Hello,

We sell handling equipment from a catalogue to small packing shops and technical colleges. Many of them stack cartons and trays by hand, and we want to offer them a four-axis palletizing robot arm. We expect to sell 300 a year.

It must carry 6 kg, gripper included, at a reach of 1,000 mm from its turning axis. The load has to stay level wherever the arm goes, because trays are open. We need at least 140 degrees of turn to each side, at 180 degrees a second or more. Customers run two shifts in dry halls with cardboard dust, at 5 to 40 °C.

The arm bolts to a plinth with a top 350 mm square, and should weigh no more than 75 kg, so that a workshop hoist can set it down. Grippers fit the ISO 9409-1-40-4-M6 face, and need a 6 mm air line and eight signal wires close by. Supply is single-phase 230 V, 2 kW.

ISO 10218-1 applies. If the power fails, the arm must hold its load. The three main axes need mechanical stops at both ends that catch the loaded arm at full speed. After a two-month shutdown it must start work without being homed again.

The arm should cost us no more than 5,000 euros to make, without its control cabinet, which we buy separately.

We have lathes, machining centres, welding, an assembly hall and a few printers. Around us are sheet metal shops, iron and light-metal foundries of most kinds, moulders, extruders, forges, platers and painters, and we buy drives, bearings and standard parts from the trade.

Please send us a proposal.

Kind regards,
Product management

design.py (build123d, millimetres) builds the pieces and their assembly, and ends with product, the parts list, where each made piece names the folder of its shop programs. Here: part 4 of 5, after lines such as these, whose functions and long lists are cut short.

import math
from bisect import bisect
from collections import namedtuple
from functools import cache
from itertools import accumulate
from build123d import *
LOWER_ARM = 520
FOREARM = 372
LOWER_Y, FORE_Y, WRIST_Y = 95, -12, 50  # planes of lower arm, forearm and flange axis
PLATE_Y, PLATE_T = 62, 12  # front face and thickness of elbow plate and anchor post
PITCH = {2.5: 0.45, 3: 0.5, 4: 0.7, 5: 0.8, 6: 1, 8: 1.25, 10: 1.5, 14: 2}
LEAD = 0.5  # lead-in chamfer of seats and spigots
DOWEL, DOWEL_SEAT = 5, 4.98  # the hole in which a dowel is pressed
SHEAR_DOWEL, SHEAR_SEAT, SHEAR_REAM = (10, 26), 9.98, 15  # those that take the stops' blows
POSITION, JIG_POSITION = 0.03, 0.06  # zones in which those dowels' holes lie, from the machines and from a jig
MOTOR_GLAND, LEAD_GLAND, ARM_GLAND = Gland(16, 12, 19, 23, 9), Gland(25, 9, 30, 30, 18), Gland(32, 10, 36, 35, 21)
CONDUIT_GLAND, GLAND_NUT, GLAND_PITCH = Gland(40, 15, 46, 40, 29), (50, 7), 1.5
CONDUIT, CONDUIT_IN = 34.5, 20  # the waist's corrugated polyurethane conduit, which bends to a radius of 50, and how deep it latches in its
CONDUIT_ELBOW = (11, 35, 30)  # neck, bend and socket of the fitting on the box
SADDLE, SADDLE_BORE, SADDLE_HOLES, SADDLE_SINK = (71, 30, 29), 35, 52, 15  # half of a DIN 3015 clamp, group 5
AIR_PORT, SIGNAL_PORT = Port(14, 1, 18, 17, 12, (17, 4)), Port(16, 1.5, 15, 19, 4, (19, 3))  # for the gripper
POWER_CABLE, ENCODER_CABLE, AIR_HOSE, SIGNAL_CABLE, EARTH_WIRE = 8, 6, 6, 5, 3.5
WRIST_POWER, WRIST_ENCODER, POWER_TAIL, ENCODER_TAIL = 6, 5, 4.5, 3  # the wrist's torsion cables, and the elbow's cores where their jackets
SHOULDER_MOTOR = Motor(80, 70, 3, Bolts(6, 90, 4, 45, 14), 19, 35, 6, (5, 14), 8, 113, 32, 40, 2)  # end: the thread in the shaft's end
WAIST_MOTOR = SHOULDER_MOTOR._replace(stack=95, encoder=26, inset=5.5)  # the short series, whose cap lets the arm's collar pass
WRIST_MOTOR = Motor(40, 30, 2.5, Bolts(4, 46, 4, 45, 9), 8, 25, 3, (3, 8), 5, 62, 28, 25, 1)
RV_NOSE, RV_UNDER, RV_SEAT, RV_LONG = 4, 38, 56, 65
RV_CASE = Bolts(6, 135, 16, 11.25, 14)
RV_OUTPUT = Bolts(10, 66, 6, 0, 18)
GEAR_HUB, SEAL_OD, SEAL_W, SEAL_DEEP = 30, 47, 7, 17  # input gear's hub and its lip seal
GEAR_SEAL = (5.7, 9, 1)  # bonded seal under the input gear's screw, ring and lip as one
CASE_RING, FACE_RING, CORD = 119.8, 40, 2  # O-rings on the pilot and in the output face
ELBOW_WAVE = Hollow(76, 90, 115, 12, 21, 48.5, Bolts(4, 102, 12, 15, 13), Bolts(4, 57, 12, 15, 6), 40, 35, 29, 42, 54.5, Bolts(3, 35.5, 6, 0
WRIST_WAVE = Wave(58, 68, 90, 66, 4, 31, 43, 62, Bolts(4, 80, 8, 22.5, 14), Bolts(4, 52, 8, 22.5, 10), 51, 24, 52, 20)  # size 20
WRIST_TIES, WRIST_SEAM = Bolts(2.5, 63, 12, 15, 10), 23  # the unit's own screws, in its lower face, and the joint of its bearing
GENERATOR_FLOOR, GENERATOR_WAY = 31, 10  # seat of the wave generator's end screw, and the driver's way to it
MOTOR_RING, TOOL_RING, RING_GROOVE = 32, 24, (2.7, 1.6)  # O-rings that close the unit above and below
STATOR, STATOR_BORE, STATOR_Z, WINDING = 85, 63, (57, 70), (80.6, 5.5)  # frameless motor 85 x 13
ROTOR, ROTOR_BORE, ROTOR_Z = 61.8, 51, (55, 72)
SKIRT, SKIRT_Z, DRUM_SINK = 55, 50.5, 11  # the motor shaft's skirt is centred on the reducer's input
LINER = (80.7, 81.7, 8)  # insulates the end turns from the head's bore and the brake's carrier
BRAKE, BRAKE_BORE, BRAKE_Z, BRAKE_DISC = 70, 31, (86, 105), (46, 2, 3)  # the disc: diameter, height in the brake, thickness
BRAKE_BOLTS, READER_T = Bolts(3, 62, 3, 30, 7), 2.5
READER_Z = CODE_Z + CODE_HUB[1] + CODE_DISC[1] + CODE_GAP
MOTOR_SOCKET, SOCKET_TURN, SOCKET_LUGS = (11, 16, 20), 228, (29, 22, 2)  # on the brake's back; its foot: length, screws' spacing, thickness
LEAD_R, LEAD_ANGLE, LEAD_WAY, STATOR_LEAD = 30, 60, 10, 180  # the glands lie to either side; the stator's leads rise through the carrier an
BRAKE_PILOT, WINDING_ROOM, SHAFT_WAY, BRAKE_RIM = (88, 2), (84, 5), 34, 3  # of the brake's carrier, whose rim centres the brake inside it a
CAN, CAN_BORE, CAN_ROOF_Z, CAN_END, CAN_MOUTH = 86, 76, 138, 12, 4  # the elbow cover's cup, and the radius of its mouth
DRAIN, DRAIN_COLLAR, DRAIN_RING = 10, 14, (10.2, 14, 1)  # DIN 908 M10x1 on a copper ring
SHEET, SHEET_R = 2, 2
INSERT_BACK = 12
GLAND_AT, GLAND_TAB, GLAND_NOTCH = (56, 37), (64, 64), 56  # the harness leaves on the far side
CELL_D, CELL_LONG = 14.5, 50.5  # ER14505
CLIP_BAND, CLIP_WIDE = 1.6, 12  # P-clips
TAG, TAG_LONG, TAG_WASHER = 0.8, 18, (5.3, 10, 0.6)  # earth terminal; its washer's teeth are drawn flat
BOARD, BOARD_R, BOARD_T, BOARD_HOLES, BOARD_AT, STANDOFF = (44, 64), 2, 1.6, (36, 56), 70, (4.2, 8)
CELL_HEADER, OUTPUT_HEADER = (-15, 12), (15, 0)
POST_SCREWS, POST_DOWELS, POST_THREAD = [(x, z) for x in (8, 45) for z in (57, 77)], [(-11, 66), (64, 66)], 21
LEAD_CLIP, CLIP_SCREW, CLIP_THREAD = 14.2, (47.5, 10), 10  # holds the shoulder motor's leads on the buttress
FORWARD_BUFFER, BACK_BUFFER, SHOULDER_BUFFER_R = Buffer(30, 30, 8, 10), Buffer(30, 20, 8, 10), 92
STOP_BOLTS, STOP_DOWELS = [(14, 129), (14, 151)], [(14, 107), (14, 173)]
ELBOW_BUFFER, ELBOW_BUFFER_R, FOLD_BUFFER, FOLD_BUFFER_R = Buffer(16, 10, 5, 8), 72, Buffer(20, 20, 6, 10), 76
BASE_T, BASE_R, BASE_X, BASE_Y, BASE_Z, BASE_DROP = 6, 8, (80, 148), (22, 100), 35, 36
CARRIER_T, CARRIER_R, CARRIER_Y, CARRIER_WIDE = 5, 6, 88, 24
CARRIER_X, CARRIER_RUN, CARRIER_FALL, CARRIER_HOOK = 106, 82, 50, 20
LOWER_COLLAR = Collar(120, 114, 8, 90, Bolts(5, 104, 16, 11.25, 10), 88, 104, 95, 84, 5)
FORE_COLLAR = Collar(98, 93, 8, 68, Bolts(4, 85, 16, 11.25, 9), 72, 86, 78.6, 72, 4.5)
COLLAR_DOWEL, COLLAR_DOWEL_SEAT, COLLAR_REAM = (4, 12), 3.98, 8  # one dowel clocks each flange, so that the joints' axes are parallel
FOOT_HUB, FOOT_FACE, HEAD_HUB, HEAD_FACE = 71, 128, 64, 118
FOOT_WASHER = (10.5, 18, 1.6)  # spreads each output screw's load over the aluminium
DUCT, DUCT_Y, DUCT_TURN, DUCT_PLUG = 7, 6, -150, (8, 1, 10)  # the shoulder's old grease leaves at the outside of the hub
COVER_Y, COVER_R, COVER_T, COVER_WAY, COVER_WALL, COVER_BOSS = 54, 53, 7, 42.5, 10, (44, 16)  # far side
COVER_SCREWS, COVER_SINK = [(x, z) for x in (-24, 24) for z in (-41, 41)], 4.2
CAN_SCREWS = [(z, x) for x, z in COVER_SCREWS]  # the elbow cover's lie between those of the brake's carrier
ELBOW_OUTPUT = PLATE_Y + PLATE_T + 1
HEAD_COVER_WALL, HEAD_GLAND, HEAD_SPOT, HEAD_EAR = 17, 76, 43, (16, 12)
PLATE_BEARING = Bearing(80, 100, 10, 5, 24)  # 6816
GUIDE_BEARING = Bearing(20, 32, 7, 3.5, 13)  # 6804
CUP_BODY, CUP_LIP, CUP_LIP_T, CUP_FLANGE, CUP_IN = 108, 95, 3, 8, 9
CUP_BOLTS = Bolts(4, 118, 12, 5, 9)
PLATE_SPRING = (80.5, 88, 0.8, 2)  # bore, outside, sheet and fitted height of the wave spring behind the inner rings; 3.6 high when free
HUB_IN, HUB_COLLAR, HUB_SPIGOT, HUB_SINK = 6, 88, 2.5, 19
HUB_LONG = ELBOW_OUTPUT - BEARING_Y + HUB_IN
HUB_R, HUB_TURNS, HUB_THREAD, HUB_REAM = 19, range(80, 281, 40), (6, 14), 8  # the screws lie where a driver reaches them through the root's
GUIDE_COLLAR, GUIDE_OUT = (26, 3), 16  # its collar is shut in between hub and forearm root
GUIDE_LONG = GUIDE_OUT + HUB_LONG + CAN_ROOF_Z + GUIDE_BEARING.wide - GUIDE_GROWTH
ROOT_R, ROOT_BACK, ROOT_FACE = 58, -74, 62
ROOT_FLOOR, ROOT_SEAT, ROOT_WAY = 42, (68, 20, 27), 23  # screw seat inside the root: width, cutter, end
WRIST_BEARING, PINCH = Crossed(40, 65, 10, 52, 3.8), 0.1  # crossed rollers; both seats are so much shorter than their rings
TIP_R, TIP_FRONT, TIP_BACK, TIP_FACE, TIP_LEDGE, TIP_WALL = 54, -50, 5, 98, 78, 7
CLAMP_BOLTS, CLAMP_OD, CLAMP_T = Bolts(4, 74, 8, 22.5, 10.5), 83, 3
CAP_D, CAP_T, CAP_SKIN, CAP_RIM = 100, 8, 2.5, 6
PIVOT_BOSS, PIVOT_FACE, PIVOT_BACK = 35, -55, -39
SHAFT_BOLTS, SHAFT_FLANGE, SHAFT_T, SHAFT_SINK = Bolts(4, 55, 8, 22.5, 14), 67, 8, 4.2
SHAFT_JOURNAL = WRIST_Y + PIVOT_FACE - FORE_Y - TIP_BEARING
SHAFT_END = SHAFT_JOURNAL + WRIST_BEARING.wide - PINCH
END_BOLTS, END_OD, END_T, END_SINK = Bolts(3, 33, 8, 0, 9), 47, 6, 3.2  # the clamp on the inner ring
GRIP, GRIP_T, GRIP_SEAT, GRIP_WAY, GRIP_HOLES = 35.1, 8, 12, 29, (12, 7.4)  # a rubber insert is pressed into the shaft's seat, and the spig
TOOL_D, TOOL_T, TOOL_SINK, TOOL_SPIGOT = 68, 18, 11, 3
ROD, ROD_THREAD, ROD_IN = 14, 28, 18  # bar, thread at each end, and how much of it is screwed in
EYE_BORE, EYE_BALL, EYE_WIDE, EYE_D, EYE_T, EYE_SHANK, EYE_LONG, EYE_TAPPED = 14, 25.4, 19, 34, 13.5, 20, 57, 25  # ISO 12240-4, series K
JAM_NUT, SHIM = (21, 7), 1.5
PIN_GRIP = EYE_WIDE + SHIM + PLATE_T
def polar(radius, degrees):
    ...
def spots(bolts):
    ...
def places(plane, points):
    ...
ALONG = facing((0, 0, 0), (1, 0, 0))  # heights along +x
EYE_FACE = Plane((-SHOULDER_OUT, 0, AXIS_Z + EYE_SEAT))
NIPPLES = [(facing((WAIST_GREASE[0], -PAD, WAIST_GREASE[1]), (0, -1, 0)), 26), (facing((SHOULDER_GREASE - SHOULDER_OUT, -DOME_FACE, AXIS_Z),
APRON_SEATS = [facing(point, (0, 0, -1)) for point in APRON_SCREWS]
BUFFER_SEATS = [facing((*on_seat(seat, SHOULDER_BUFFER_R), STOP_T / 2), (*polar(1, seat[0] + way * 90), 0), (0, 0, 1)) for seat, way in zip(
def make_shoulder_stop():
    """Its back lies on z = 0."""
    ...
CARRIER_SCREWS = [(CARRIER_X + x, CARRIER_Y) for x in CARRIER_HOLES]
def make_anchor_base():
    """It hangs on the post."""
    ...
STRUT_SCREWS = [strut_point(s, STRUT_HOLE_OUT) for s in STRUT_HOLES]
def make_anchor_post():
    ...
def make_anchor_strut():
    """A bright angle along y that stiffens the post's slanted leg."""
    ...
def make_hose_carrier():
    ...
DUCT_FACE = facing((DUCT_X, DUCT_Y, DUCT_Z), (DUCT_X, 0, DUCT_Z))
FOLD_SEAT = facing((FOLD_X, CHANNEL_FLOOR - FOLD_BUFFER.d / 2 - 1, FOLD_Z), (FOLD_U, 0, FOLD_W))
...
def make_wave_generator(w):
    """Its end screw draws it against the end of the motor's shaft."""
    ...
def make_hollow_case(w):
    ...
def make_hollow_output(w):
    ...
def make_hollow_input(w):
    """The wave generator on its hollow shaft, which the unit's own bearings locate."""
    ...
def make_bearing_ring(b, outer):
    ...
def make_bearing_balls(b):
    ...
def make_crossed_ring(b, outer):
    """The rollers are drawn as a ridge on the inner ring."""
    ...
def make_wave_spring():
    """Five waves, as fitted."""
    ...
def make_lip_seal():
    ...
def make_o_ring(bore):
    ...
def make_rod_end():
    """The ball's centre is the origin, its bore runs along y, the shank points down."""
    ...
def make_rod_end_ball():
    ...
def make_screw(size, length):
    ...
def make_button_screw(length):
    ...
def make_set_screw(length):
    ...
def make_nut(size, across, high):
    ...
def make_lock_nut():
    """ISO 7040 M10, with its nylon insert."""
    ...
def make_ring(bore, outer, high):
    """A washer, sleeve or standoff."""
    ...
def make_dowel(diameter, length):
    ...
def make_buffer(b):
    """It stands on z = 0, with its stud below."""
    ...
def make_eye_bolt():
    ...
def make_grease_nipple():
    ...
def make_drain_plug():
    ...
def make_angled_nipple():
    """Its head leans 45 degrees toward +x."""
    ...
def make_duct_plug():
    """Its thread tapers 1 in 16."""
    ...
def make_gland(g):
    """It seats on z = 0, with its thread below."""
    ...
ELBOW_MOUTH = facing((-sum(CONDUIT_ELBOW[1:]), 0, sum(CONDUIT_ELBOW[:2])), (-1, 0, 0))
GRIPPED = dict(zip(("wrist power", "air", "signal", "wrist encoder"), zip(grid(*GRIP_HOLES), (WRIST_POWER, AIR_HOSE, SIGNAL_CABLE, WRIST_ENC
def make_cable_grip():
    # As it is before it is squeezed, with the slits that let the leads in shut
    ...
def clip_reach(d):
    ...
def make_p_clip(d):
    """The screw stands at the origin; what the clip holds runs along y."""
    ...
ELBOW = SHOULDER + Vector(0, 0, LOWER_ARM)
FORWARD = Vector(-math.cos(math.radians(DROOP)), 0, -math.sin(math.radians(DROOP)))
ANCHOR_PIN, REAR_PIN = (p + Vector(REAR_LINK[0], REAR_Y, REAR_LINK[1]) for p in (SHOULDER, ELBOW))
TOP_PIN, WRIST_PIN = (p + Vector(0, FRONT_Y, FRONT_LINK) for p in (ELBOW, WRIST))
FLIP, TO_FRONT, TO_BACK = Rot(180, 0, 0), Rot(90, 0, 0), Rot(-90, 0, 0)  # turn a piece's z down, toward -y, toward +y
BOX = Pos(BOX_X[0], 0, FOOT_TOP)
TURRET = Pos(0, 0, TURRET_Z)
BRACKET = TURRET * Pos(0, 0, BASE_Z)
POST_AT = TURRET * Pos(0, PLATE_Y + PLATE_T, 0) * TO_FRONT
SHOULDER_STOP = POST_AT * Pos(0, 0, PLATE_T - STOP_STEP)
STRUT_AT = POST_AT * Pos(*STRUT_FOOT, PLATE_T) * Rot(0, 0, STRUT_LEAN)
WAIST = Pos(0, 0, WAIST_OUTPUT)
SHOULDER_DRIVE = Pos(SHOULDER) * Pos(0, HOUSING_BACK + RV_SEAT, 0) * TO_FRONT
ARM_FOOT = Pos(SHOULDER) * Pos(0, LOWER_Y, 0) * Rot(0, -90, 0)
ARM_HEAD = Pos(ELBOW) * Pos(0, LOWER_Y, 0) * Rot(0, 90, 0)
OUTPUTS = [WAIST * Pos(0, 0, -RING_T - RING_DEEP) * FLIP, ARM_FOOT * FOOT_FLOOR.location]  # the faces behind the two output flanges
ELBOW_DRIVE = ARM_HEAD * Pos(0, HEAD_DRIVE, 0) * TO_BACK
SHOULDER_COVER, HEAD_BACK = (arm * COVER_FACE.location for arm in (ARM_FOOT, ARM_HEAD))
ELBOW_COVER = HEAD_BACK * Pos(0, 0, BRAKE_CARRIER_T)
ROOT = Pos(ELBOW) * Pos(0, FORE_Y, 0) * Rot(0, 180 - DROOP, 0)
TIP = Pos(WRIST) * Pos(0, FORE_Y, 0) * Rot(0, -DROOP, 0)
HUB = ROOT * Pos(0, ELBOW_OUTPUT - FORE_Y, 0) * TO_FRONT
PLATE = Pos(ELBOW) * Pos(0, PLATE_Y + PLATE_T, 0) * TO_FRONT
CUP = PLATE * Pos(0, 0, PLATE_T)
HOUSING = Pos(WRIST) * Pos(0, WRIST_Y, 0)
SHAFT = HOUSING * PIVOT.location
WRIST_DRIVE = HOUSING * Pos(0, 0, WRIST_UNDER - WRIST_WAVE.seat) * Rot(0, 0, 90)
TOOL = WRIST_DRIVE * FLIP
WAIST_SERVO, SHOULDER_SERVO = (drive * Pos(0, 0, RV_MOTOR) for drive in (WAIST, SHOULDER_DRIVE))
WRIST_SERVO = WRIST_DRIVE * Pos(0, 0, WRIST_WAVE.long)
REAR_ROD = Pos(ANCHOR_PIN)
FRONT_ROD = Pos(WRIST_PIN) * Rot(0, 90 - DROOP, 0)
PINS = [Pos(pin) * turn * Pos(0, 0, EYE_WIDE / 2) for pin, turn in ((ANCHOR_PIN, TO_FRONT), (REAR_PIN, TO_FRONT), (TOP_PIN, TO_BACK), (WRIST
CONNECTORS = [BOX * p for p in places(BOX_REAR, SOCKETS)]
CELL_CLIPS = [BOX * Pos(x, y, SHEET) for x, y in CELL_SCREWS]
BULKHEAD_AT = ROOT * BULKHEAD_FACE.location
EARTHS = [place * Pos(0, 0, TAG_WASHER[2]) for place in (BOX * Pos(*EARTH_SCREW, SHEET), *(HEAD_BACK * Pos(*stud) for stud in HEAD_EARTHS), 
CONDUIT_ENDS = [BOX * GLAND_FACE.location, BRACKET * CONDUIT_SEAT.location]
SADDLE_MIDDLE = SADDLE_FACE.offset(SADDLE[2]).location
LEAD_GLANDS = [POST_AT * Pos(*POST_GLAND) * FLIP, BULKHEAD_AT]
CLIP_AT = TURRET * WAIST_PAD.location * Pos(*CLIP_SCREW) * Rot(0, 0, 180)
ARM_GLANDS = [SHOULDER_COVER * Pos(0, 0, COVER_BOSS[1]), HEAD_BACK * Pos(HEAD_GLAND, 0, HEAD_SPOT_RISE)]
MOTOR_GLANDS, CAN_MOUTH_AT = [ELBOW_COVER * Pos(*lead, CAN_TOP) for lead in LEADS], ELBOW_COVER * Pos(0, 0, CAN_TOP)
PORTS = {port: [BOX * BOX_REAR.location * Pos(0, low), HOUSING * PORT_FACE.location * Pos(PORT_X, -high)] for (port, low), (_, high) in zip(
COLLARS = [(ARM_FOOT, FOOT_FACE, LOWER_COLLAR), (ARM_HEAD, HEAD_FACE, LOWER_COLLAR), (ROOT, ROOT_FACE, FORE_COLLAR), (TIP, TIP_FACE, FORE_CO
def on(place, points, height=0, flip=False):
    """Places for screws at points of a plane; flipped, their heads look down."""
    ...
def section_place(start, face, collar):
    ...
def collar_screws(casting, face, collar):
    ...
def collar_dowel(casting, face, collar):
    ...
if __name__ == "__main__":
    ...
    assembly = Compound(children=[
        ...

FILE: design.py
        SHOULDER_DRIVE * make_cycloid_input(),  # Shoulder reducer input gear-1
        *[p * make_screw(6, 30) for p in on(WAIST, spots(RV_CASE), RV_UNDER, True) + on(SHOULDER_DRIVE, spots(RV_CASE), RV_UNDER, True)],  # Reducer case screw
        *[p * make_screw(10, 30) for p in on(OUTPUTS[0], spots(RV_OUTPUT)) + on(OUTPUTS[1], spots(RV_OUTPUT), FOOT_WASHER[2])],  # Reducer output screw
        *[p * make_ring(*FOOT_WASHER) for p in on(OUTPUTS[1], spots(RV_OUTPUT))],  # Output washer
        OUTPUTS[0] * make_ring(*DRAIN_RING),  # Drain ring-1
        OUTPUTS[0] * Pos(0, 0, DRAIN_RING[2]) * make_drain_plug(),  # Drain plug-1
        ARM_FOOT * DUCT_FACE.offset(-LEAD).location * make_duct_plug(),  # Duct plug-1
        *[drive * Pos(0, 0, RV_SEAT) * FLIP * make_ring(*GEAR_SEAL) for drive in (WAIST, SHOULDER_DRIVE)],  # Input gear seal
        *[drive * Pos(0, 0, RV_SEAT - GEAR_SEAL[2]) * FLIP * make_screw(5, 55) for drive in (WAIST, SHOULDER_DRIVE)],  # Input gear screw
        *[drive * Pos(0, 0, RV_SEAT + 4.35) * make_o_ring(CASE_RING) for drive in (WAIST, SHOULDER_DRIVE)],  # Case O-ring
        *[drive * Pos(0, 0, 0.8) * make_o_ring(FACE_RING) for drive in (WAIST, SHOULDER_DRIVE)],  # Output O-ring
        *[servo * Pos(0, 0, SEAL_W - SEAL_DEEP) * FLIP * make_lip_seal() for servo in (WAIST_SERVO, SHOULDER_SERVO)],  # Lip seal
        WAIST_SERVO * make_motor_housing(WAIST_MOTOR),  # Waist motor housing-1
        WAIST_SERVO * make_motor_stator(WAIST_MOTOR),  # Waist motor stator-1
        WAIST_SERVO * make_motor_rotor(WAIST_MOTOR),  # Waist motor rotor-1
        WAIST_SERVO * make_motor_brake(WAIST_MOTOR),  # Waist motor brake-1
        WAIST_SERVO * make_motor_encoder(WAIST_MOTOR),  # Waist motor encoder-1
        SHOULDER_SERVO * make_motor_housing(SHOULDER_MOTOR),  # Shoulder motor housing-1
        SHOULDER_SERVO * make_motor_stator(SHOULDER_MOTOR),  # Shoulder motor stator-1
        SHOULDER_SERVO * make_motor_rotor(SHOULDER_MOTOR),  # Shoulder motor rotor-1
        SHOULDER_SERVO * make_motor_brake(SHOULDER_MOTOR),  # Shoulder motor brake-1
        SHOULDER_SERVO * make_motor_encoder(SHOULDER_MOTOR),  # Shoulder motor encoder-1
        *[p * make_screw(6, 20) for servo in (WAIST_SERVO, SHOULDER_SERVO) for p in on(servo, spots(WAIST_MOTOR.bolts), WAIST_MOTOR.flange)],  # Turret motor screw
        TURRET * EYE_FACE.location * make_eye_bolt(),  # Eye bolt-1
        TURRET * NIPPLES[0][0].location * make_grease_nipple(),  # Grease nipple-1
        TURRET * NIPPLES[1][0].location * make_angled_nipple(),  # Angled nipple-1
        *[TURRET * face.location * make_screw(5, 8) for face in APRON_SEATS],  # Apron screw
        BRACKET * make_anchor_base(),  # Anchor base-1
        POST_AT * make_anchor_post(),  # Anchor post-1
        STRUT_AT * make_anchor_strut(),  # Anchor strut-1
        *[p * make_button_screw(12) for p in on(POST_AT, STRUT_SCREWS, PLATE_T + SHEET)],  # Strut screw
        *[p * make_screw(10, 30) for p in on(POST_AT, POST_SCREWS, 0, True)],  # Anchor screw
        *[p * make_dowel(*SHEAR_DOWEL) for p in on(POST_AT, POST_DOWELS + STOP_DOWELS)],  # Anchor dowel
        SHOULDER_STOP * make_shoulder_stop(),  # Shoulder stop-1
        *[p * make_screw(10, 25) for p in on(POST_AT, STOP_BOLTS, 0, True)],  # Shoulder stop screw
        SHOULDER_STOP * BUFFER_SEATS[0].location * make_buffer(FORWARD_BUFFER),  # Forward buffer-1
        SHOULDER_STOP * BUFFER_SEATS[1].location * make_buffer(BACK_BUFFER),  # Rear buffer-1
        *[p * make_gland(LEAD_GLAND) for p in LEAD_GLANDS],  # Lead gland
        CLIP_AT * make_p_clip(LEAD_CLIP),  # Lead clip-1
        CLIP_AT * Pos(0, 0, CLIP_BAND) * make_screw(5, 10),  # Lead clip screw-1
        BRACKET * Pos(CARRIER_X, CARRIER_Y, BASE_T) * make_hose_carrier(),  # Hose carrier-1
        *[p * make_screw(5, 10) for p in on(BRACKET, CARRIER_SCREWS, BASE_T + CARRIER_T)],  # Carrier screw
        # lower arm
        ARM_FOOT * make_arm_foot(),  # Arm foot-1
        section_place(ARM_FOOT, FOOT_FACE, LOWER_COLLAR) * make_lower_arm_section(),  # Lower arm section-1
        ARM_HEAD * make_arm_head(),  # Arm head-1
        *[p * make_screw(5, 16) for joint in COLLARS[:2] for p in collar_screws(*joint)],  # Lower arm screw
        *[collar_dowel(*joint) * make_dowel(*COLLAR_DOWEL) for joint in COLLARS],  # Collar dowel
        SHOULDER_COVER * make_shoulder_cover(),  # Shoulder cover-1
        HEAD_BACK * make_brake_carrier(),  # Brake carrier-1
        HEAD_BACK * Pos(*STATOR_WAY[0], WINDING_ROOM[1]) * make_lead_bush(),  # Lead bush-1
        *[p * make_screw(4, 16) for p in on(HEAD_BACK, COVER_SCREWS, BRAKE_CARRIER_T - COVER_SINK)],  # Brake carrier screw
        ELBOW_COVER * make_elbow_cover(),  # Elbow cover-1
        *[p * make_screw(4, 12) for cover, points in ((SHOULDER_COVER, COVER_SCREWS), (ELBOW_COVER, CAN_SCREWS)) for p in on(cover, points, COVER_T - COVER_SINK)],  # Joint cover screw
        *[p * make_gland(ARM_GLAND) for p in ARM_GLANDS],  # Arm gland
        *[p * make_gland(MOTOR_GLAND) for p in MOTOR_GLANDS],  # Motor gland
        ARM_HEAD * FOLD_SEAT.location * make_buffer(FOLD_BUFFER),  # Fold buffer-1
        # elbow
        ELBOW_DRIVE * make_hollow_case(ELBOW_WAVE),  # Elbow reducer case-1
        HUB * FLIP * make_hollow_output(ELBOW_WAVE),  # Elbow reducer flexspline-1
        ELBOW_DRIVE * make_hollow_input(ELBOW_WAVE),  # Elbow reducer wave generator-1
        *[p * make_screw(4, 20) for p in on(ELBOW_DRIVE, spots(ELBOW_WAVE.case), ELBOW_WAVE.under, True)],  # Elbow case screw
        ELBOW_DRIVE * make_elbow_motor_shaft(),  # Elbow motor shaft-1
        *[p * make_screw(3, 10) for p in on(ELBOW_DRIVE, spots(ELBOW_WAVE.rotor), ROTOR_Z[1] - DRUM_SINK)],  # Elbow motor screw
        ELBOW_DRIVE * make_frameless_stator(),  # Elbow motor stator-1
        ELBOW_DRIVE * Pos(0, 0, STATOR_Z[1]) * make_ring(*LINER),  # Winding liner-1
        ELBOW_DRIVE * Pos(0, 0, ROTOR_Z[0]) * make_ring(ROTOR_BORE, ROTOR, ROTOR_Z[1] - ROTOR_Z[0]),  # Elbow motor rotor-1
        ELBOW_DRIVE * make_encoder_ring(),  # Elbow encoder ring-1
        ELBOW_DRIVE * CODE_SCREW.location * make_set_screw(4),  # Encoder set screw-1
        ELBOW_DRIVE * make_encoder_reader(),  # Elbow motor encoder-1
        ELBOW_DRIVE * make_brake_body(),  # Elbow motor brake-1
        ELBOW_DRIVE * make_brake_disc(),  # Elbow brake disc-1
        *[p * make_screw(3, 35) for p in on(ELBOW_DRIVE, spots(BRAKE_BOLTS), READER_Z + READER_T)],  # Brake screw
        ELBOW_DRIVE * SOCKET_AT * make_motor_socket(),  # Motor socket-1
        *[p * make_screw(3, 6) for p in on(ELBOW_DRIVE * SOCKET_AT, LUG_HOLES, SOCKET_LUGS[2])],  # Motor socket screw
        ELBOW_DRIVE * Pos(0, 0, CAN_ROOF_Z) * make_bearing_ring(GUIDE_BEARING, True),  # Guide bearing outer ring-1
        ELBOW_DRIVE * Pos(0, 0, CAN_ROOF_Z) * make_bearing_balls(GUIDE_BEARING),  # Guide bearing balls-1
        ELBOW_DRIVE * Pos(0, 0, CAN_ROOF_Z) * make_bearing_ring(GUIDE_BEARING, False),  # Guide bearing inner ring-1
        HUB * make_elbow_hub(),  # Elbow hub-1
        *[p * make_screw(4, 16) for p in on(HUB, spots(ELBOW_WAVE.output), HUB_LONG - HUB_SINK)],  # Elbow hub screw
        HUB * Pos(*HUB_DOWEL, HUB_LONG - HUB_REAM + 1) * make_dowel(DOWEL, 14),  # Hub dowel-1
        HUB * Pos(0, 0, HUB_LONG - HUB_IN - 2 * PLATE_BEARING.wide - PLATE_SPRING[3]) * make_wave_spring(),  # Plate spring-1
        HUB * Pos(0, 0, HUB_LONG + GUIDE_OUT - GUIDE_LONG) * make_cable_guide(),  # Cable guide-1
        PLATE * make_elbow_plate(),  # Elbow plate-1
        *[PLATE * place.location * make_buffer(ELBOW_BUFFER) for place in PLATE_SEATS],  # Elbow buffer
        CUP * make_bearing_cup(),  # Bearing cup-1
        *[p * make_screw(4, 16) for p in on(CUP, spots(CUP_BOLTS), CUP_FLANGE)],  # Cup screw
        *[CUP * Pos(0, 0, k * PLATE_BEARING.wide - CUP_IN) * make_bearing_ring(PLATE_BEARING, True) for k in (0, 1)],  # Plate bearing outer ring
        *[CUP * Pos(0, 0, k * PLATE_BEARING.wide - CUP_IN) * make_bearing_balls(PLATE_BEARING) for k in (0, 1)],  # Plate bearing balls
        *[CUP * Pos(0, 0, k * PLATE_BEARING.wide - CUP_IN) * make_bearing_ring(PLATE_BEARING, False) for k in (0, 1)],  # Plate bearing inner ring
        # forearm
        ROOT * make_forearm_root(),  # Forearm root-1
        *[p * make_screw(6, 25) for p in on(HUB, HUB_SCREWS, ELBOW_OUTPUT - FORE_Y - ROOT_FLOOR)],  # Root screw
        section_place(ROOT, ROOT_FACE, FORE_COLLAR) * make_forearm_section(),  # Forearm section-1
        TIP * make_forearm_tip(),  # Forearm tip-1
        *[p * make_screw(4, 16) for joint in COLLARS[2:] for p in collar_screws(*joint)],  # Forearm screw
        SHAFT * Pos(0, 0, SHAFT_JOURNAL) * make_crossed_ring(WRIST_BEARING, True),  # Wrist bearing outer ring-1
        SHAFT * Pos(0, 0, SHAFT_JOURNAL) * make_crossed_ring(WRIST_BEARING, False),  # Wrist bearing inner ring-1
        TIP * TIP_RING.offset(PINCH).location * make_bearing_clamp(),  # Bearing clamp-1
        *[p * make_button_screw(12) for p in on(TIP * TIP_RING.location, spots(CLAMP_BOLTS), PINCH + CLAMP_T)],  # Clamp screw
        TIP * TIP_MOUTH.offset(-CAP_T).location * make_wrist_cap(),  # Wrist cap-1
        *[TIP * hole.offset(-0.05).location * make_set_screw(4) for hole in CAP_HOLES],  # Cap set screw
        # wrist
        HOUSING * make_wrist_housing(),  # Wrist housing-1
        SHAFT * make_wrist_shaft(),  # Wrist shaft-1
        *[p * make_screw(4, 16) for p in on(SHAFT, spots(SHAFT_BOLTS), SHAFT_T - SHAFT_SINK)],  # Wrist shaft screw
        SHAFT * Pos(0, 0, SHAFT_END + PINCH) * make_shaft_clamp(),  # Shaft clamp-1
        *[p * make_screw(3, 10) for p in on(SHAFT, spots(END_BOLTS), SHAFT_END + PINCH + END_T - END_SINK)],  # Shaft clamp screw
        SHAFT * Pos(0, 0, SHAFT_END + PINCH + END_T) * make_cable_bush(),  # Cable bush-1
        SHAFT * Pos(0, 0, -GRIP_SEAT) * make_cable_grip(),  # Cable grip-1
        WRIST_DRIVE * make_wave_case(WRIST_WAVE),  # Wrist reducer case-1
        WRIST_DRIVE * make_wave_output(WRIST_WAVE),  # Wrist reducer flexspline-1
        WRIST_DRIVE * make_wave_generator(WRIST_WAVE),  # Wrist reducer wave generator-1
        WRIST_DRIVE * Pos(0, 0, GENERATOR_FLOOR) * FLIP * make_screw(3, 12),  # Generator screw-1
        WRIST_SERVO * Pos(0, 0, -RING_GROOVE[1] / 2) * make_o_ring(MOTOR_RING),  # Motor O-ring-1
        TOOL * Pos(0, 0, RING_GROOVE[1] / 2) * make_o_ring(TOOL_RING),  # Tool O-ring-1
        *[p * make_screw(2.5, 8) for p in on(WRIST_DRIVE, spots(WRIST_TIES), WRIST_WAVE.nose, True)],  # Wrist reducer tie screw
        *[p * make_screw(4, 16) for p in on(WRIST_DRIVE, spots(WRIST_WAVE.case), WRIST_WAVE.under + 4.5, True)],  # Wrist case screw
        WRIST_SERVO * make_motor_housing(WRIST_MOTOR),  # Wrist motor housing-1
        WRIST_SERVO * make_motor_stator(WRIST_MOTOR),  # Wrist motor stator-1
        WRIST_SERVO * make_motor_rotor(WRIST_MOTOR),  # Wrist motor rotor-1
        WRIST_SERVO * make_motor_brake(WRIST_MOTOR),  # Wrist motor brake-1
        WRIST_SERVO * make_motor_encoder(WRIST_MOTOR),  # Wrist motor encoder-1
        *[p * make_screw(4, 12) for p in on(WRIST_SERVO, spots(WRIST_MOTOR.bolts), WRIST_MOTOR.flange)],  # Wrist motor screw
        TOOL * make_tool_flange(),  # Tool flange-1
        *[p * make_screw(4, 16) for p in on(TOOL, spots(WRIST_WAVE.output), TOOL_T - TOOL_SINK)],  # Tool flange screw
        # tie rods
        REAR_ROD * Pos(0, 0, EYE_LONG - ROD_IN) * make_rear_rod(),  # Rear rod-1
        FRONT_ROD * Pos(0, 0, EYE_LONG - ROD_IN) * make_front_rod(),  # Front rod-1
        *[rod * Rot(0, 180, 0) * make_rod_end() for rod in (REAR_ROD, FRONT_ROD)],  # Right rod end
        *[Pos(pin) * make_rod_end_ball() for pin in (ANCHOR_PIN, WRIST_PIN)],  # Right rod end ball
        *[rod * Pos(0, 0, span) * make_rod_end() for rod, span in ((REAR_ROD, LOWER_ARM), (FRONT_ROD, FOREARM))],  # Left rod end
        *[Pos(pin) * make_rod_end_ball() for pin in (REAR_PIN, TOP_PIN)],  # Left rod end ball
        *[rod * Pos(0, 0, EYE_LONG) * make_nut(ROD, *JAM_NUT) for rod in (REAR_ROD, FRONT_ROD)],  # Right jam nut
        *[rod * Pos(0, 0, span - EYE_LONG - JAM_NUT[1]) * make_nut(ROD, *JAM_NUT) for rod, span in ((REAR_ROD, LOWER_ARM), (FRONT_ROD, FOREARM))],  # Left jam nut

        *[p * make_rod_pin() for p in PINS],  # Rod pin
        *[p * Pos(0, 0, -EYE_WIDE) * FLIP * make_ring(EYE_BORE + 0.1, 20, SHIM) for p in PINS],  # Pin shim
        *[p * Pos(0, 0, -PIN_GRIP) * FLIP * make_ring(10.5, 20, 2) for p in PINS],  # Pin washer
        *[p * Pos(0, 0, -PIN_GRIP - 2) * FLIP * make_lock_nut() for p in PINS],  # Pin nut
    ])

    GREEN, BLACK, OXIDE = "#5cc41e paint", "black paint", "blackened steel"
    X, Y, Z = (1, 0, 0), (0, 1, 0), (0, 0, 1)
    MINUS_X, MINUS_Y, DOWN = (-1, 0, 0), (0, -1, 0), (0, 0, -1)
    OUT, IN = tuple(FORWARD), tuple(-FORWARD)

    def made(name, material, finish):
        return {name: {"folder": name.lower().replace(" ", "_"), "material": material, "finish": finish}}

    def thread(size, start, end, male=False, pitch=None, **more):
        return {"male": male, "d": size, "pitch": pitch or PITCH[size], "from": list(start), "to": list(end), **more}

    def stud(bought, material, finish, grams, size, reach, pitch=None):
        """A bought piece whose thread points down from z = 0."""
        return {"bought": bought, "material": material, "finish": finish, "grams": grams, "threads": [thread(size, (0, 0, 0), (0, 0, -reach), True, pitch)]}

    def fine_nut(bought, material, finish, grams, size, high, pitch):
        return {"bought": bought, "material": material, "finish": finish, "grams": grams, "threads": [thread(size, (0, 0, 0), (0, 0, high), pitch=pitch)]}

    def gland(g, bought, grams):
        return stud(f"cable gland M{g.size} x 1.5 {bought}, nylon", "PA6", "black plastic", grams, g.size, g.reach, GLAND_PITCH)

    def buffer(b, grams, shore=90):
        return stud(f"polyurethane stop buffer {b.d} x {b.high}, stud M{b.stud} x {b.reach}, {shore} Shore A", "TPU", "black rubber", grams, b.stud, b.reach)

    def tapped(bolts, z, way):
        return [thread(bolts.size, (u, v, z), (u, v, z + way * bolts.depth)) for u, v in spots(bolts)]

    def unit(name, bought, parts):
        return {f"{name} {part}": {"bought": bought, "material": material, "finish": finish, "grams": grams, **({"threads": threads[0]} if threads else {})} for part, (material, finish, grams, *threads) in parts.items()}

    def motor(name, bought, m, finish, housing, stator, rotor, brake, encoder):
        end = [thread(m.end[0], (0, 0, -m.reach), (0, 0, m.end[1] - m.reach))]
        return unit(f"{name} motor", bought, {"housing": ("aluminium", finish, housing), "stator": ("electrical steel and copper", "copper", stator), "rotor": ("steel", "steel", rotor, end), "brake": ("steel", finish, brake), "encoder": ("aluminium", finish, encoder)})

    def cycloid(name, bought):
        return unit(f"{name} reducer", bought, {"case": ("steel", GREEN, 2000), "carrier": ("steel", "steel", 2450, tapped(RV_OUTPUT, 0, 1)), "input gear": ("steel", "steel", 250)})

    def wave(name, bought, w, finish, case, output, generator):
        """The case and the generator come with their grams and their threads."""
        return unit(f"{name} reducer", bought, {"case": ("steel", finish, *case), "flexspline": ("steel", OXIDE, output, tapped(w.output, 0, 1)), "wave generator": ("steel", "steel", *generator)})

    def bearing(name, bought, *grams):
        return unit(f"{name} bearing", bought, {part: ("bearing steel", "ground steel", g) for part, g in zip(("outer ring", "inner ring", "balls"), grams)})

    def rod_end(hand):
        bought = f"female rod end M14, {hand.lower()}-hand, bore 14, 24 kN"
        shank = thread(ROD, (0, 0, -EYE_LONG), (0, 0, EYE_TAPPED - EYE_LONG), hand=hand.lower())
        return {f"{hand} rod end": {"bought": bought, "material": "steel", "finish": OXIDE, "grams": 122, "threads": [shank]}, f"{hand} rod end ball": {"bought": bought, "material": "bearing steel", "finish": OXIDE, "grams": 38}}

    SCREWS = {
        "Waist ring screw": "ISO4762 M6x20", "Stop block screw": "ISO4762 M6x25", "Box cover screw": "ISO7380 M4x12", "Box floor screw": "ISO4762 M5x12", "Earth screw": "ISO4762 M5x10",
        "Connector screw": "ISO4762 M4x10", "Board screw": "ISO4762 M3x6", "Reducer case screw": "ISO4762 M6x30", "Shoulder stop screw": "ISO4762 M10x25", "Conduit clamp screw": "ISO4762 M6x50",
        "Reducer output screw": "ISO4762 M10x30", "Input gear screw": "ISO4762 M5x55", "Turret motor screw": "ISO4762 M6x20", "Apron screw": "ISO4762 M5x8",
        "Strut screw": "ISO7380 M4x12", "Anchor screw": "ISO4762 M10x30", "Carrier screw": "ISO4762 M5x10", "Lead clip screw": "ISO4762 M5x10", "Lower arm screw": "ISO4762 M5x16",
        "Joint cover screw": "ISO4762 M4x12", "Elbow case screw": "ISO4762 M4x20", "Elbow motor screw": "ISO4762 M3x10", "Encoder set screw": "ISO4026 M4x4", "Brake screw": "ISO4762 M3x35",
        "Brake carrier screw": "ISO4762 M4x16", "Motor socket screw": "ISO4762 M3x6",
        "Elbow hub screw": "ISO4762 M4x16", "Cup screw": "ISO4762 M4x16", "Root screw": "ISO4762 M6x25", "Forearm screw": "ISO4762 M4x16", "Clamp screw": "ISO7380 M4x12",
        "Cap set screw": "ISO4026 M4x4", "Wrist shaft screw": "ISO4762 M4x16", "Shaft clamp screw": "ISO4762 M3x10", "Wrist reducer tie screw": "ISO4762 M2.5x8", "Wrist case screw": "ISO4762 M4x16",
        "Generator screw": "ISO4762 M3x12", "Wrist motor screw": "ISO4762 M4x12", "Tool flange screw": "ISO4762 M4x16", "Right jam nut": "ISO4035 M14", "Pin washer": "ISO7089 M10", "Pin nut": "ISO7040 M10",
    }

    def one(*names):
        return [f"{name}-1" for name in names]

    def some(name, last, first=1):
        return [f"{name}-{k}" for k in range(first, last + 1)]

    def shell(axis):
        return one(*(f"{axis} motor {part}" for part in ("housing", "stator", "brake", "encoder")))

    def servo(axis):
        return shell(axis) + one(f"{axis} motor rotor")

    def earth(k):
        return [f"Earth {part}-{k}" for part in ("washer", "terminal", "screw")]

    def reducer(axis):
        return one(*(f"{axis} reducer {part}" for part in (("case", "carrier") if axis in ("Waist", "Shoulder") else ("case", "flexspline", "wave generator"))))

    def races(name, k):
        return [f"{name} bearing {part}-{k}" for part in ("outer ring", "balls", "inner ring")]

    def pin(k, ball):
        return [f"Rod pin-{k}", f"Pin shim-{k}", f"Pin washer-{k}", f"Pin nut-{k}", ball]

    def rod(name, k):
        return [f"{name} rod-1", *(f"{hand} {part}-{k}" for hand in ("Right", "Left") for part in ("rod end", "jam nut"))]

    def put(copies, way, travel):
        return {"put": copies, "from": list(way), "travel": travel}

    def along(copies, *moves):
        return {"put": copies, "path": [list(move) for move in moves]}

    def collar_steps(name, first, casting, collar):
        """Each screw comes in from the side, then goes along its flute."""
        ways = [(casting * ALONG.location * Pos(u, v)).position - casting.position for u, v in spots(collar.bolts)]
        return [along([f"{name}-{first + k}"], casting.x_axis.direction * 17, way.normalized() * 25) for k, way in enumerate(ways)]

    def dowelled(name, k, way, travel):
        """A casting takes its collar's dowel on the bench."""
        return group(name.lower(), one(name), [put([f"Collar dowel-{k}"], COLLARS[k - 1][0].x_axis.direction, 15)], way, travel)

    def group(name, first, steps, way, travel):
        return [{"group": name, "steps": [{"put": first}, *steps]}, put([f"@{name}"], way, travel)]

    def geared(axis, k, way):
        """A motor takes its input gear on the bench, and goes in through the lip seal."""
        back = tuple(-Vector(way))
        steps = [put(one(f"{axis} reducer input gear"), back, 40), put([f"Input gear seal-{k}"], back, 10), put([f"Input gear screw-{k}"], back, 60)]
        return [put([f"Lip seal-{k}"], way, 25), *group(f"{axis.lower()} motor", servo(axis), steps, way, 90), put(some("Turret motor screw", 4 * k, 4 * k - 3), way, 30)]

    def tie(name, k, way):
        """A rod takes its nuts and ends, and is set to length in a jig."""
        back = -Vector(way)
        steps = [put([f"Right jam nut-{k}"], back, 35), put([f"Left jam nut-{k}"], way, 35), put([f"Right rod end-{k}", f"Right rod end ball-{k}"], back, 25), put([f"Left rod end-{k}", f"Left rod end ball-{k}"], way, 25)]
        return {"group": f"{name.lower()} rod", "steps": [{"put": one(f"{name} rod")}, *steps]}

    def hinge(name, fixed, moves, at, axis, **more):
        return {"name": name, "type": "hinge", "on": fixed, "moves": moves, "at": list(at), "axis": list(axis), **more}

    def located(face, points, zone=POSITION):
        """Round faces that are held to a close position, each by a point on its axis or its skin."""
        return [{"at": list(place.position), "position": zone} for place in places(face.offset(-4), points)]

    ELBOW_AXIS = ELBOW + Vector(0, ELBOW_OUTPUT, 0)
    WAIST_RATIO, SHOULDER_RATIO, ELBOW_RATIO, WRIST_RATIO = 81, 121, 80, 50
    CASE_SCREWS = 2 * RV_CASE.count

    def node(body, place, point, way):
        """A point of a cable and its heading, both given in a piece's place."""
        return body, (place * Pos(*point)).position, (Rot(place.orientation) * Pos(*way)).position.normalized()

    def beside(nodes, side, u, v):
        """One cable of an untwisted bundle: u and v off its middle, with u first toward side."""
        out, side, last = [], Vector(side), nodes[0][2]
        for body, point, way in nodes:
            side, last = (side - (last + way) * (side.dot(way) / (1 + last.dot(way)))).normalized(), way
            out.append((body, point + side * u + way.cross(side) * v, way))
        return out

    def plug(body, place, m, kind):
        return node(body, place, plug_mouth(m, kind) + Vector(0, 0, 5), Z)

    def cable(d, nodes, finish="black rubber"):
        return {"d": d, "finish": finish, "through": [[body, list(point), list(way)] for body, point, way in nodes]}

    def through(body, place, g, inward=False):
        """Both ends of a gland, from its thread to its dome or the other way."""
        return [node(body, place, (0, 0, z), DOWN if inward else Z) for z in (-g.reach, g.high)[::-1 if inward else 1]]

    HERE, LATCHED = Pos(), CONDUIT_IN - 1
    BOX_OUTLET = CONDUIT_ENDS[0] * ELBOW_MOUTH.location
    LOOP = [node("pedestal", BOX_OUTLET, (0, 0, 0), Z), *(node("pedestal", SADDLE_MIDDLE, (0, y, 0), MINUS_Y) for y in (SADDLE[1] / 2, -SADDLE[1] / 2)),
            node("pedestal", HERE, (-34, 135, 210), (-0.25, 0.55, 0.8)), node("pedestal", HERE, (-28, 303, 235), (0.7, 0.6, -0.45)), node("turret", HERE, (85, 215, 263), (-0.5, -0.65, 0.57)),
            node("turret", CONDUIT_ENDS[1], (0, 0, CONDUIT_GLAND.high), DOWN)]
    TRUNK = [*(node("pedestal", CONDUIT_ENDS[0], (0, 0, z), Z) for z in (-CONDUIT_GLAND.reach, CONDUIT_ELBOW[0])), node("pedestal", BOX_OUTLET, (0, 0, -CONDUIT_ELBOW[2]), Z),
             *LOOP, node("turret", CONDUIT_ENDS[1], (0, 0, -CONDUIT_GLAND.reach), DOWN)]
    POST_WAY = through("turret", LEAD_GLANDS[0], LEAD_GLAND, True)
    LOWER_ARM_WAY = [node("turret", HERE, (15, 225, 480), (-0.55, 0.65, 0.5)), node("turret", HERE, (-65, 262, 510), (-1, 0, 0.1)), *through("lower arm", ARM_GLANDS[0], ARM_GLAND, True),
                     node("lower arm", ARM_FOOT, (28, 34, 0), X), node("lower arm", ARM_FOOT, (60, 34, 0), X), node("lower arm", ARM_FOOT, (170, 10, 0), X), node("lower arm", ARM_HEAD, (170, 10, 0), MINUS_X),
                     node("lower arm", ARM_HEAD, (HEAD_GLAND + 27, 17, 0), MINUS_X), *through("lower arm", ARM_GLANDS[1], ARM_GLAND)]
    ELBOW_WAY = [node("lower arm", CAN_MOUTH_AT, (HEAD_GLAND + 10, 0, 20), Z), node("lower arm", CAN_MOUTH_AT, (HEAD_GLAND / 2 + 5, 0, 25 + HEAD_GLAND / 2), MINUS_X), node("lower arm", CAN_MOUTH_AT, (0, 0, 20), DOWN),
                 node("lower arm", CAN_MOUTH_AT, (0, 0, -CAN_END), DOWN), node("forearm", HUB, (0, 0, HUB_LONG + GUIDE_OUT), Z), *through("forearm", BULKHEAD_AT, LEAD_GLAND)]
    TURN, TURN_Y = 24, TIP_FRONT + CAP_SKIN + 11  # the bend under the wrist's cap, and the leads' middle there
    FOREARM_WAY = [node("forearm", TIP, (175, 14, 0), MINUS_X), node("forearm", TIP, (82, -18, 0), (-1, -0.45, 0)), node("forearm", TIP, (TURN, TURN_Y, 0), MINUS_X), node("forearm", TIP, (0, TURN_Y + TURN, 0), Y)]

    def in_box(name, seat):
        """From its connector or port to the conduit's elbow."""
        kind, k = name.split()[-1], AXES.index(name.split()[0]) if " " in name else 0
        turn = [node("pedestal", BOX, (GLAND_AT[0], 0, GLAND_AT[1]), Y), node("pedestal", BOX, (GLAND_AT[0], -36, 70), DOWN), node("pedestal", BOX, (GLAND_AT[0] + 14, 0, 104), (-0.4, -1, 0))]
        if kind in ("air", "signal"):
            port = AIR_PORT if kind == "air" else SIGNAL_PORT
            start = node("pedestal", PORTS[port][0], (0, 0, 4 - port.reach), DOWN)
        else:
            start = node("pedestal", CONNECTORS[kind == "encoder"], (0, 26 if kind == "earth" else 10 * k - 15, 1 - INSERT_BACK), DOWN)
        return [start, *beside(turn, X, *seat)[:{"encoder": 3, "air": 2}.get(kind, 0)][::-1]]

    def to_motor(name):
        """From the end of its bundle to a motor, or to its gland in the elbow's cover."""
        axis, kind = name.split()
        s = 1 if kind == "power" else -1
        if axis == "waist":
            return [node("turret", HERE, (55 + 2 * s, 19 - 3 * s, 500 + 4 * s), (-0.25, -0.7, 1)), plug("turret", WAIST_SERVO, WAIST_MOTOR, kind)]
        if axis == "shoulder":
            clip = [node("turret", CLIP_AT, (-clip_reach(LEAD_CLIP) - 0.5 + 3.5 * s, y, LEAD_CLIP / 2 + CLIP_BAND), Y) for y in (-CLIP_WIDE / 2, CLIP_WIDE / 2)]
            return [*clip, node("turret", HERE, (18, -55 + 3.5 * s, 475 - 3 * s), (-1, -0.1, 0.3)), node("turret", SHOULDER_SERVO, (46.5, -6 * s, 95), Z), plug("turret", SHOULDER_SERVO, SHOULDER_MOTOR, kind)]
        if axis == "elbow":
            mouth = MOTOR_GLANDS[s < 0] * Pos(0, 0, MOTOR_GLAND.high)
            reach = Vector(HEAD_GLAND, 0) - Vector(*LEADS[s < 0])
            return [node("lower arm", mouth, reach * 0.9, Z), node("lower arm", mouth, reach * 0.45 + Vector(0, 0, 30), -reach), *through("lower arm", MOTOR_GLANDS[s < 0], MOTOR_GLAND, True)]
        return [*through_pivot(name), node("wrist", HOUSING, (-17, 25 - 2 * s, 12 - 12 * s), (0.9, 0.4 + 0.15 * s, 0.65 - 0.2 * s)), plug("wrist", WRIST_SERVO, WRIST_MOTOR, kind)]

    def through_pivot(name):
        """Through its hole in the wrist's insert, and past the motor on that side."""
        (x, z), _ = GRIPPED[name]
        side, floor = math.copysign(1, x), PIVOT_FACE + GRIP_SEAT
        return [*(node("wrist", HOUSING, (x, y, z), Y) for y in (floor - GRIP_T, floor)), node("wrist", HOUSING, (17.5 * side, -25, z), (0.9 * side, 0.45, 0)), node("wrist", HOUSING, (31 * side, -3, z), Y)]

    def tag(k, out=True):
        """A wire's end in an earth terminal."""
        return [node("pedestal" if k == 0 else "forearm" if k == 3 else "lower arm", EARTHS[k], (x, 0, 2.5), X if out else MINUS_X) for x in (TAG_LONG - 6, TAG_LONG)[::1 if out else -1]]

    def in_cup(radius, turn, z, way=Y):
        return node("lower arm", ELBOW_DRIVE * round_shaft(radius, turn, z), (0, 0, 0), way)

    def plugged(mouth):
        return [node("lower arm", ELBOW_DRIVE * mouth, (0, 0, z), DOWN) for z in (0, -4)]

    def tail(d, k, middle, mouth):
        """From a gland half round the elbow's cup to a socket: the cover lifts by 50 with both plugged in."""
        return cable(d, [node("lower arm", MOTOR_GLANDS[k], (0, 0, -MOTOR_GLAND.reach), DOWN), *middle, *plugged(mouth)])

    def lead(name, d, *seats):
        conduit, *arm = [polar(*seat) for seat in seats]
        nodes = in_box(name, conduit) + beside(TRUNK, X, *conduit)
        if name.split()[0] in ("waist", "shoulder"):
            nodes += beside(POST_WAY, X, *arm[0])
        else:
            for seat, way in zip(arm, (LOWER_ARM_WAY, ELBOW_WAY + FOREARM_WAY)):
                nodes += beside(way, Z if way is LOWER_ARM_WAY else X, *seat)
        if name == "earth":
            nodes += [node("lower arm", EARTHS[1], (26, 14, 52), (1, -1, 0)), node("lower arm", EARTHS[1], (TAG_LONG + 16, 0, 18), DOWN), *tag(1, False)]
        elif name in ("air", "signal"):
            port = AIR_PORT if name == "air" else SIGNAL_PORT
            nodes += [*through_pivot(name), node("wrist", PORTS[port][1], (0, 0, 4 - port.reach), Z)]
        else:
            nodes += to_motor(name)
        return cable(d, nodes, {"earth": "green plastic", "air": "black plastic"}.get(name, "black rubber"))

    # Each lead's diameter, and where it lies (radius, angle) in the conduit, then in the post's gland, or in the lower arm and in the forearm
    AXES = ["waist", "shoulder", "elbow", "wrist"]
    HARNESS = {
        "waist power": (POWER_CABLE, (10.3, 350), (4.8, 25)), "waist encoder": (ENCODER_CABLE, (11.3, 225), (5.8, 185)),
        "shoulder power": (POWER_CABLE, (10.3, 305), (4.8, 270)), "shoulder encoder": (ENCODER_CABLE, (4.7, 30), (5.8, 110)),
        "elbow power": (POWER_CABLE, (9.2, 120), (6.4, 160)), "elbow encoder": (ENCODER_CABLE, (11.3, 195), (7.4, 235)),
        "wrist power": (WRIST_POWER, (4.8, 180), (5.8, 315), (4.9, 20)), "wrist encoder": (WRIST_ENCODER, (11.8, 25), (7.9, 0), (4.9, 95)),
        "air": (AIR_HOSE, (11.3, 80), (2.4, 60), (4.9, 285)), "signal": (SIGNAL_CABLE, (9.5, 265), (7.9, 45), (4.9, 200)),
        "earth": (EARTH_WIRE, (12.5, 145), (8.6, 280)),
    }
    EARTH_SEAT = polar(6, 145)

    def header(x, y, way):
        return node("pedestal", BOX * Pos(BOARD_AT, 0, STANDOFF[1] + BOARD_T), (x, y, 6), way)

    cables = [
        cable(CONDUIT, [node("pedestal", BOX_OUTLET, (0, 0, -LATCHED), Z), *LOOP, node("turret", CONDUIT_ENDS[1], (0, 0, CONDUIT_GLAND.high - LATCHED), DOWN)], "black plastic"),
        *[lead(name, *row) for name, row in HARNESS.items()],
        cable(EARTH_WIRE, [*tag(2), node("lower arm", EARTHS[2], (TAG_LONG + 16, 0, 18), Z), *beside(ELBOW_WAY, X, *EARTH_SEAT),
                           *(node("forearm", EARTHS[3], (TAG_LONG + 12, 0, z), DOWN) for z in (LEAD_GLAND.high, 14.5)), *tag(3, False)], "green plastic"),
        tail(POWER_TAIL, 0, [in_cup(28, 27, 122.5, (0, -1, -0.1)), in_cup(30, -45, 122.5, MINUS_Y)], SOCKET_AT * SOCKET_MOUTHS[1].location),
        tail(ENCODER_TAIL, 1, [in_cup(23, -35, 125, (-0.4, 1, -0.4)), in_cup(21, 30, 121, (0, 1, -0.2))], READER_AT * READER_MOUTH.location),
        cable(POWER_TAIL, [in_cup(LEAD_R + 1.5, STATOR_LEAD, STATOR_Z[1] + WINDING[1] - 1, Z), in_cup(LEAD_R + 1.5, STATOR_LEAD, BRAKE_Z[0], Z), in_cup(LEAD_R + 1.5, STATOR_LEAD - 4, BRAKE_Z[1], Z), *plugged(SOCKET_AT * SOCKET_MOUTHS[0].location)]),
        cable(EARTH_WIRE, [node("pedestal", CONNECTORS[0], (0, -26, 1 - INSERT_BACK), DOWN), node("pedestal", BOX, (97, -48, 25), DOWN), *tag(0, False)], "green plastic"),
        cable(3, [header(*OUTPUT_HEADER, Z), node("pedestal", CONNECTORS[1], (0, -26, 1 - INSERT_BACK), Z)]),
        *[cable(1.3, [node("pedestal", clip * Pos(-clip_reach(CELL_D), 0, CELL_D / 2 + CLIP_BAND), (dx, -side * (CELL_LONG / 2 - 1), 0), (0, -side, 0)), node("pedestal", BOX, (30 + dx, side * 4, 24), (1, 0, 1)), header(CELL_HEADER[0] + dx / 2, side * CELL_HEADER[1], DOWN)], colour)
          for clip, side in zip(CELL_CLIPS, (-1, 1)) for dx, colour in ((-2, "red plastic"), (2, "black plastic"))],
    ]

    product = {
        "name": "LB1000-B-4 four-axis palletizing robot",
        "yearly": 300,
        # The foundry treats the A356 castings to T6 before they are machined; their plans list no step for it
        "pieces": {
            **made("Pedestal", "ductile iron", BLACK),
            **made("Waist ring", "steel C45", OXIDE),
            **made("Stop block", "structural steel S355", OXIDE),
            **made("Box chassis", "steel DC01", BLACK),
            **made("Box cover", "steel DC01", BLACK),
            **made("Battery board", "FR4", "green"),
            **made("Turret", "aluminium A356", GREEN),
            **made("Shoulder stop", "structural steel S355", OXIDE),
            **made("Anchor base", "mild steel S235", BLACK),
            **made("Anchor post", "structural steel S355", BLACK),
            **made("Anchor strut", "stainless steel 304", "polished stainless steel"),
            **made("Hose carrier", "structural steel S355", BLACK),
            **made("Arm foot", "aluminium A356", GREEN),
            **made("Lower arm section", "aluminium A356", "polished aluminium"),
            **made("Arm head", "aluminium A356", GREEN),
            **made("Shoulder cover", "aluminium 6061-T6", GREEN),
            **made("Brake carrier", "aluminium 6061-T6", GREEN),
            **made("Elbow cover", "aluminium 6061-T6", GREEN),
            **made("Elbow motor shaft", "aluminium 7075-T6", "aluminium"),
            **made("Elbow hub", "aluminium 7075-T6", "aluminium"),
            **made("Cable guide", "acetal (POM)", "black plastic"),
            **made("Elbow plate", "aluminium 6061-T6", GREEN),
            **made("Bearing cup", "aluminium 6061-T6", GREEN),
            **made("Forearm root", "aluminium A356", GREEN),
            **made("Forearm section", "aluminium A356", "polished aluminium"),
            **made("Forearm tip", "aluminium A356", GREEN),
            **made("Bearing clamp", "steel DC01", "zinc steel"),
            **made("Wrist cap", "aluminium 6061-T6", GREEN),
            **made("Wrist housing", "aluminium A356", GREEN),
            **made("Wrist shaft", "steel C45", OXIDE),
            **made("Shaft clamp", "steel C45", OXIDE),
            **made("Cable bush", "acetal (POM)", "black plastic"),
            **made("Tool flange", "steel C45", OXIDE),
            **made("Rear rod", "steel C45", GREEN),
            **made("Front rod", "steel C45", GREEN),
            **made("Rod pin", "alloy steel 42CrMo4", OXIDE),
            **motor("Waist", "AC servo motor 80 frame, short series, 230 V 750 W, 2.39 N m, 3000 rpm, 24 V brake, 17-bit multi-turn encoder", WAIST_MOTOR, BLACK, 590, 900, 510, 600, 120),
            **motor("Shoulder", "AC servo motor 80 frame, 230 V 750 W, 2.39 N m, 3000 rpm, 24 V brake, 17-bit multi-turn encoder", SHOULDER_MOTOR, BLACK, 700, 1000, 560, 600, 180),
            **unit("Elbow motor", "frameless torque motor 85 x 13, wound for 230 V, 1.4 N m, 4.5 N m peak, 3000 rpm", {"stator": ("electrical steel and copper", "copper", 332), "rotor": ("steel and magnets", "steel", 120)}),
            **unit("Elbow", "spring-applied brake 70 x 19, 24 V 8 W, 1.5 N m, with a cable notch", {"motor brake": ("steel", "zinc steel", 370, [thread(3, p.position, (p * Pos(0, 0, -6)).position) for p in on(SOCKET_AT, LUG_HOLES)]), "brake disc": ("steel", OXIDE, 20)}),
            **unit("Elbow", "magnetic ring encoder, bore 27, 5 V, 17-bit multi-turn", {"motor encoder": ("FR4", "green", 18), "encoder ring": ("steel", "steel", 38, [thread(4, CODE_SCREW.origin, CODE_SCREW.offset(-4).origin)])}),
            **motor("Wrist", "AC servo motor 40 frame, 230 V 100 W, 0.32 N m, 3000 rpm, shaft seal, 24 V brake, 17-bit multi-turn encoder", WRIST_MOTOR, GREEN, 130, 210, 110, 170, 60),
            **cycloid("Waist", f"cycloidal reducer 20E, {WAIST_RATIO}:1, 167 N m, with main bearings"),
            **cycloid("Shoulder", f"cycloidal reducer 20E, {SHOULDER_RATIO}:1, 167 N m, with main bearings"),
            **wave("Elbow", f"strain wave reducer, sealed hollow unit size 25, {ELBOW_RATIO}:1, 63 N m, bore 29, with crossed roller and input bearings", ELBOW_WAVE, "steel", [1428], 420, [200, tapped(ELBOW_WAVE.rotor, ELBOW_WAVE.end, -1)]),
            **wave("Wrist", f"strain wave reducer size 20, {WRIST_RATIO}:1, 25 N m, with sealed crossed roller bearing", WRIST_WAVE, "#3f8f1c paint", [700, tapped(WRIST_MOTOR.bolts, WRIST_WAVE.long, -1) + tapped(WRIST_TIES, WRIST_WAVE.nose, 1)], 280, [120]),
            **bearing("Plate", "sealed ball bearing 6816-2RS, 80 x 100 x 10", 70, 62, 19),
            **bearing("Guide", "sealed ball bearing 6804-2RS, 20 x 32 x 7", 9, 6, 3),
            **bearing("Wrist", "sealed crossed roller bearing 40 x 65 x 10, split outer ring, preloaded, 10.6 kN", 93, 67),
            **rod_end("Right"),
            **rod_end("Left"),
            **unit("Connector", "heavy-duty connector size 10B, 18 poles and earth, 16 A 500 V, with coding pins, bulkhead housing with two levers", {"housing": ("aluminium", BLACK, 110), "insert": ("PC", "grey plastic", 60)}),
            **{name: {"bought": size, "finish": OXIDE} for name, size in SCREWS.items()},
            "Left jam nut": {"bought": "thin nut DIN 439 M14, left-hand", "material": "steel", "finish": OXIDE, "grams": 12, "threads": [thread(ROD, (0, 0, 0), (0, 0, JAM_NUT[1]), hand="left")]},
            "Standoff": {"bought": "STANDOFF M3x8"},
            "Clinch nut": {"bought": "CLINCH M4"},
            "Anchor dowel": {"bought": "ISO2338 10x26"},
            "Hub dowel": {"bought": "ISO2338 5x14"},
            "Collar dowel": {"bought": "ISO2338 4x12"},
            "Case O-ring": {"bought": "ORING 119.8x2"},
            "Output O-ring": {"bought": "ORING 40x2"},
            "Motor O-ring": {"bought": "ORING 32x2"},
            "Tool O-ring": {"bought": "ORING 24x2"},
            "Lip seal": {"bought": "rotary shaft seal 30 x 47 x 7, type A, nbr", "material": "rubber", "finish": "black rubber", "grams": 16},
            "Plate spring": {"bought": "wave spring washer 80.5 x 88 x 0.8, five waves, free height 3.6, 300 N at 2", "material": "spring steel", "finish": OXIDE, "grams": 6, "flexible": True},
            "Eye bolt": stud("eye bolt DIN580 M10, 230 kg, steel C15E", "steel", OXIDE, 93, 10, 17),
            "Grease nipple": stud("straight grease nipple M6 x 1, DIN 71412", "steel", OXIDE, 3, 6, 5.5),
            "Angled nipple": stud("45 degree grease nipple M6 x 1, DIN 71412", "steel", OXIDE, 6, 6, 5.5),
            "Drain plug": stud("screw plug DIN908 M10x1, steel, hexagon socket 5", "steel", "zinc steel", 7, DRAIN, 8, 1),
            "Duct plug": stud("taper screw plug DIN906 M8x1, steel, hexagon socket 4", "steel", OXIDE, 2.5, DUCT_PLUG[0], 8, DUCT_PLUG[1]),
            "Drain ring": {"bought": "flat sealing ring DIN 7603 10 x 14 x 1, copper, for M10", "material": "copper", "finish": "copper", "grams": 0.6},
            "Input gear seal": {"bought": "bonded seal M5, 5.7 x 9 x 1, nitrile", "material": "steel", "finish": "zinc steel", "grams": 0.2},
            "Output washer": {"bought": "hardened washer ISO 7092 M10, 10.5 x 18 x 1.6, 300 HV", "material": "steel", "finish": OXIDE, "grams": 2},
            "Stop sleeve": {"bought": "polyurethane buffer sleeve 19.5 x 30 x 50, 95 Shore A", "material": "TPU", "finish": "black rubber", "grams": 23},
            "Forward buffer": buffer(FORWARD_BUFFER, 40),
            "Rear buffer": buffer(BACK_BUFFER, 32),
            "Fold buffer": buffer(FOLD_BUFFER, 13, 95),
            "Elbow buffer": buffer(ELBOW_BUFFER, 6, 95),
            "Cable grip": {"bought": "slit sealing insert 35 x 8 for two cables of 6 mm and two of 5 mm, nbr", "material": "rubber", "finish": "black rubber", "grams": 8},
            "Winding liner": {"bought": "aramid paper sleeve 80.7 x 81.7 x 8, class H, 15 kV", "material": "aramid paper", "finish": "cream plastic", "grams": 1},
            "Lead bush": {"bought": "flanged insulating cable bush 8 x 10 x 6, nylon", "material": "PA6", "finish": "black plastic", "grams": 0.3},
            "Motor socket": {"bought": "motor connector: a panel socket with two keyed plugs, 6 poles with leading earth, 400 V 9 A", "material": "PA6", "finish": "black plastic", "grams": 6},
            "Pin shim": {"bought": "support washer DIN 988 14 x 20 x 1.5", "material": "spring steel", "finish": OXIDE, "grams": 2},
            "Conduit elbow": gland(CONDUIT_GLAND, "as a 90 degree elbow for 34.5 mm conduit, with strain relief and a slit insert for eleven cables", 95),
            "Conduit fitting": stud("cable gland M40 x 1.5 for 34.5 mm conduit, with strain relief and a slit insert for eleven cables, aluminium", "aluminium", "black anodised aluminium", 100, CONDUIT_GLAND.size, CONDUIT_GLAND.reach, GLAND_PITCH),
            "Conduit clamp half": {"bought": "half of a ribbed pipe clamp DIN 3015-1, group 5, 35 mm, polyamide", "material": "PA6", "finish": "black plastic", "grams": 25},
            "Gland nut": fine_nut("gland locknut M40 x 1.5, nylon", "PA6", "black plastic", 8, CONDUIT_GLAND.size, GLAND_NUT[1], GLAND_PITCH),
            "Arm gland": gland(ARM_GLAND, "with a slit insert for seven cables", 26),
            "Lead gland": gland(LEAD_GLAND, "with a slit insert for up to five cables", 16),
            "Motor gland": gland(MOTOR_GLAND, "with a long thread, for a cable of 5 to 9 mm", 6),
            "Air union": stud("push-in bulkhead union for 6 mm hose, M14 x 1, 10 bar", "brass", "nickel", 22, AIR_PORT.size, AIR_PORT.reach, AIR_PORT.pitch),
            "Air union nut": fine_nut("panel nut M14 x 1", "brass", "nickel", 3, AIR_PORT.size, AIR_PORT.nut[1], AIR_PORT.pitch),
            "Signal socket": stud("M12 panel socket, 8 poles, 30 V 2 A, sealed, thread M16 x 1.5", "brass", "nickel", 18, SIGNAL_PORT.size, SIGNAL_PORT.reach, SIGNAL_PORT.pitch),
            "Signal socket nut": fine_nut("panel nut M16 x 1.5", "brass", "nickel", 3, SIGNAL_PORT.size, SIGNAL_PORT.nut[1], SIGNAL_PORT.pitch),
            "Earth washer": {"bought": "serrated lock washer DIN 6798 A 5.3", "material": "spring steel", "finish": "zinc steel", "grams": 0.3},
            "Earth terminal": {"bought": "insulated ring terminal for M5, 2.5 mm2", "material": "copper", "finish": "tin", "grams": 1},
            **{name: {"bought": "nylon P-clip for 14 to 15 mm, for M5", "material": "PA6", "finish": "black plastic", "grams": 1.5} for name in ("Cell clip", "Lead clip")},
            "Cell": {"bought": "lithium cell ER14505, 3.6 V 2.4 Ah, with leads and plug", "material": "steel", "finish": "purple plastic", "grams": 18},
        },
        # A bearing's balls are listed with its outer ring, and a cycloidal reducer's discs and crank gears with its carrier
        "bodies": {
            "pedestal": one("Pedestal"),
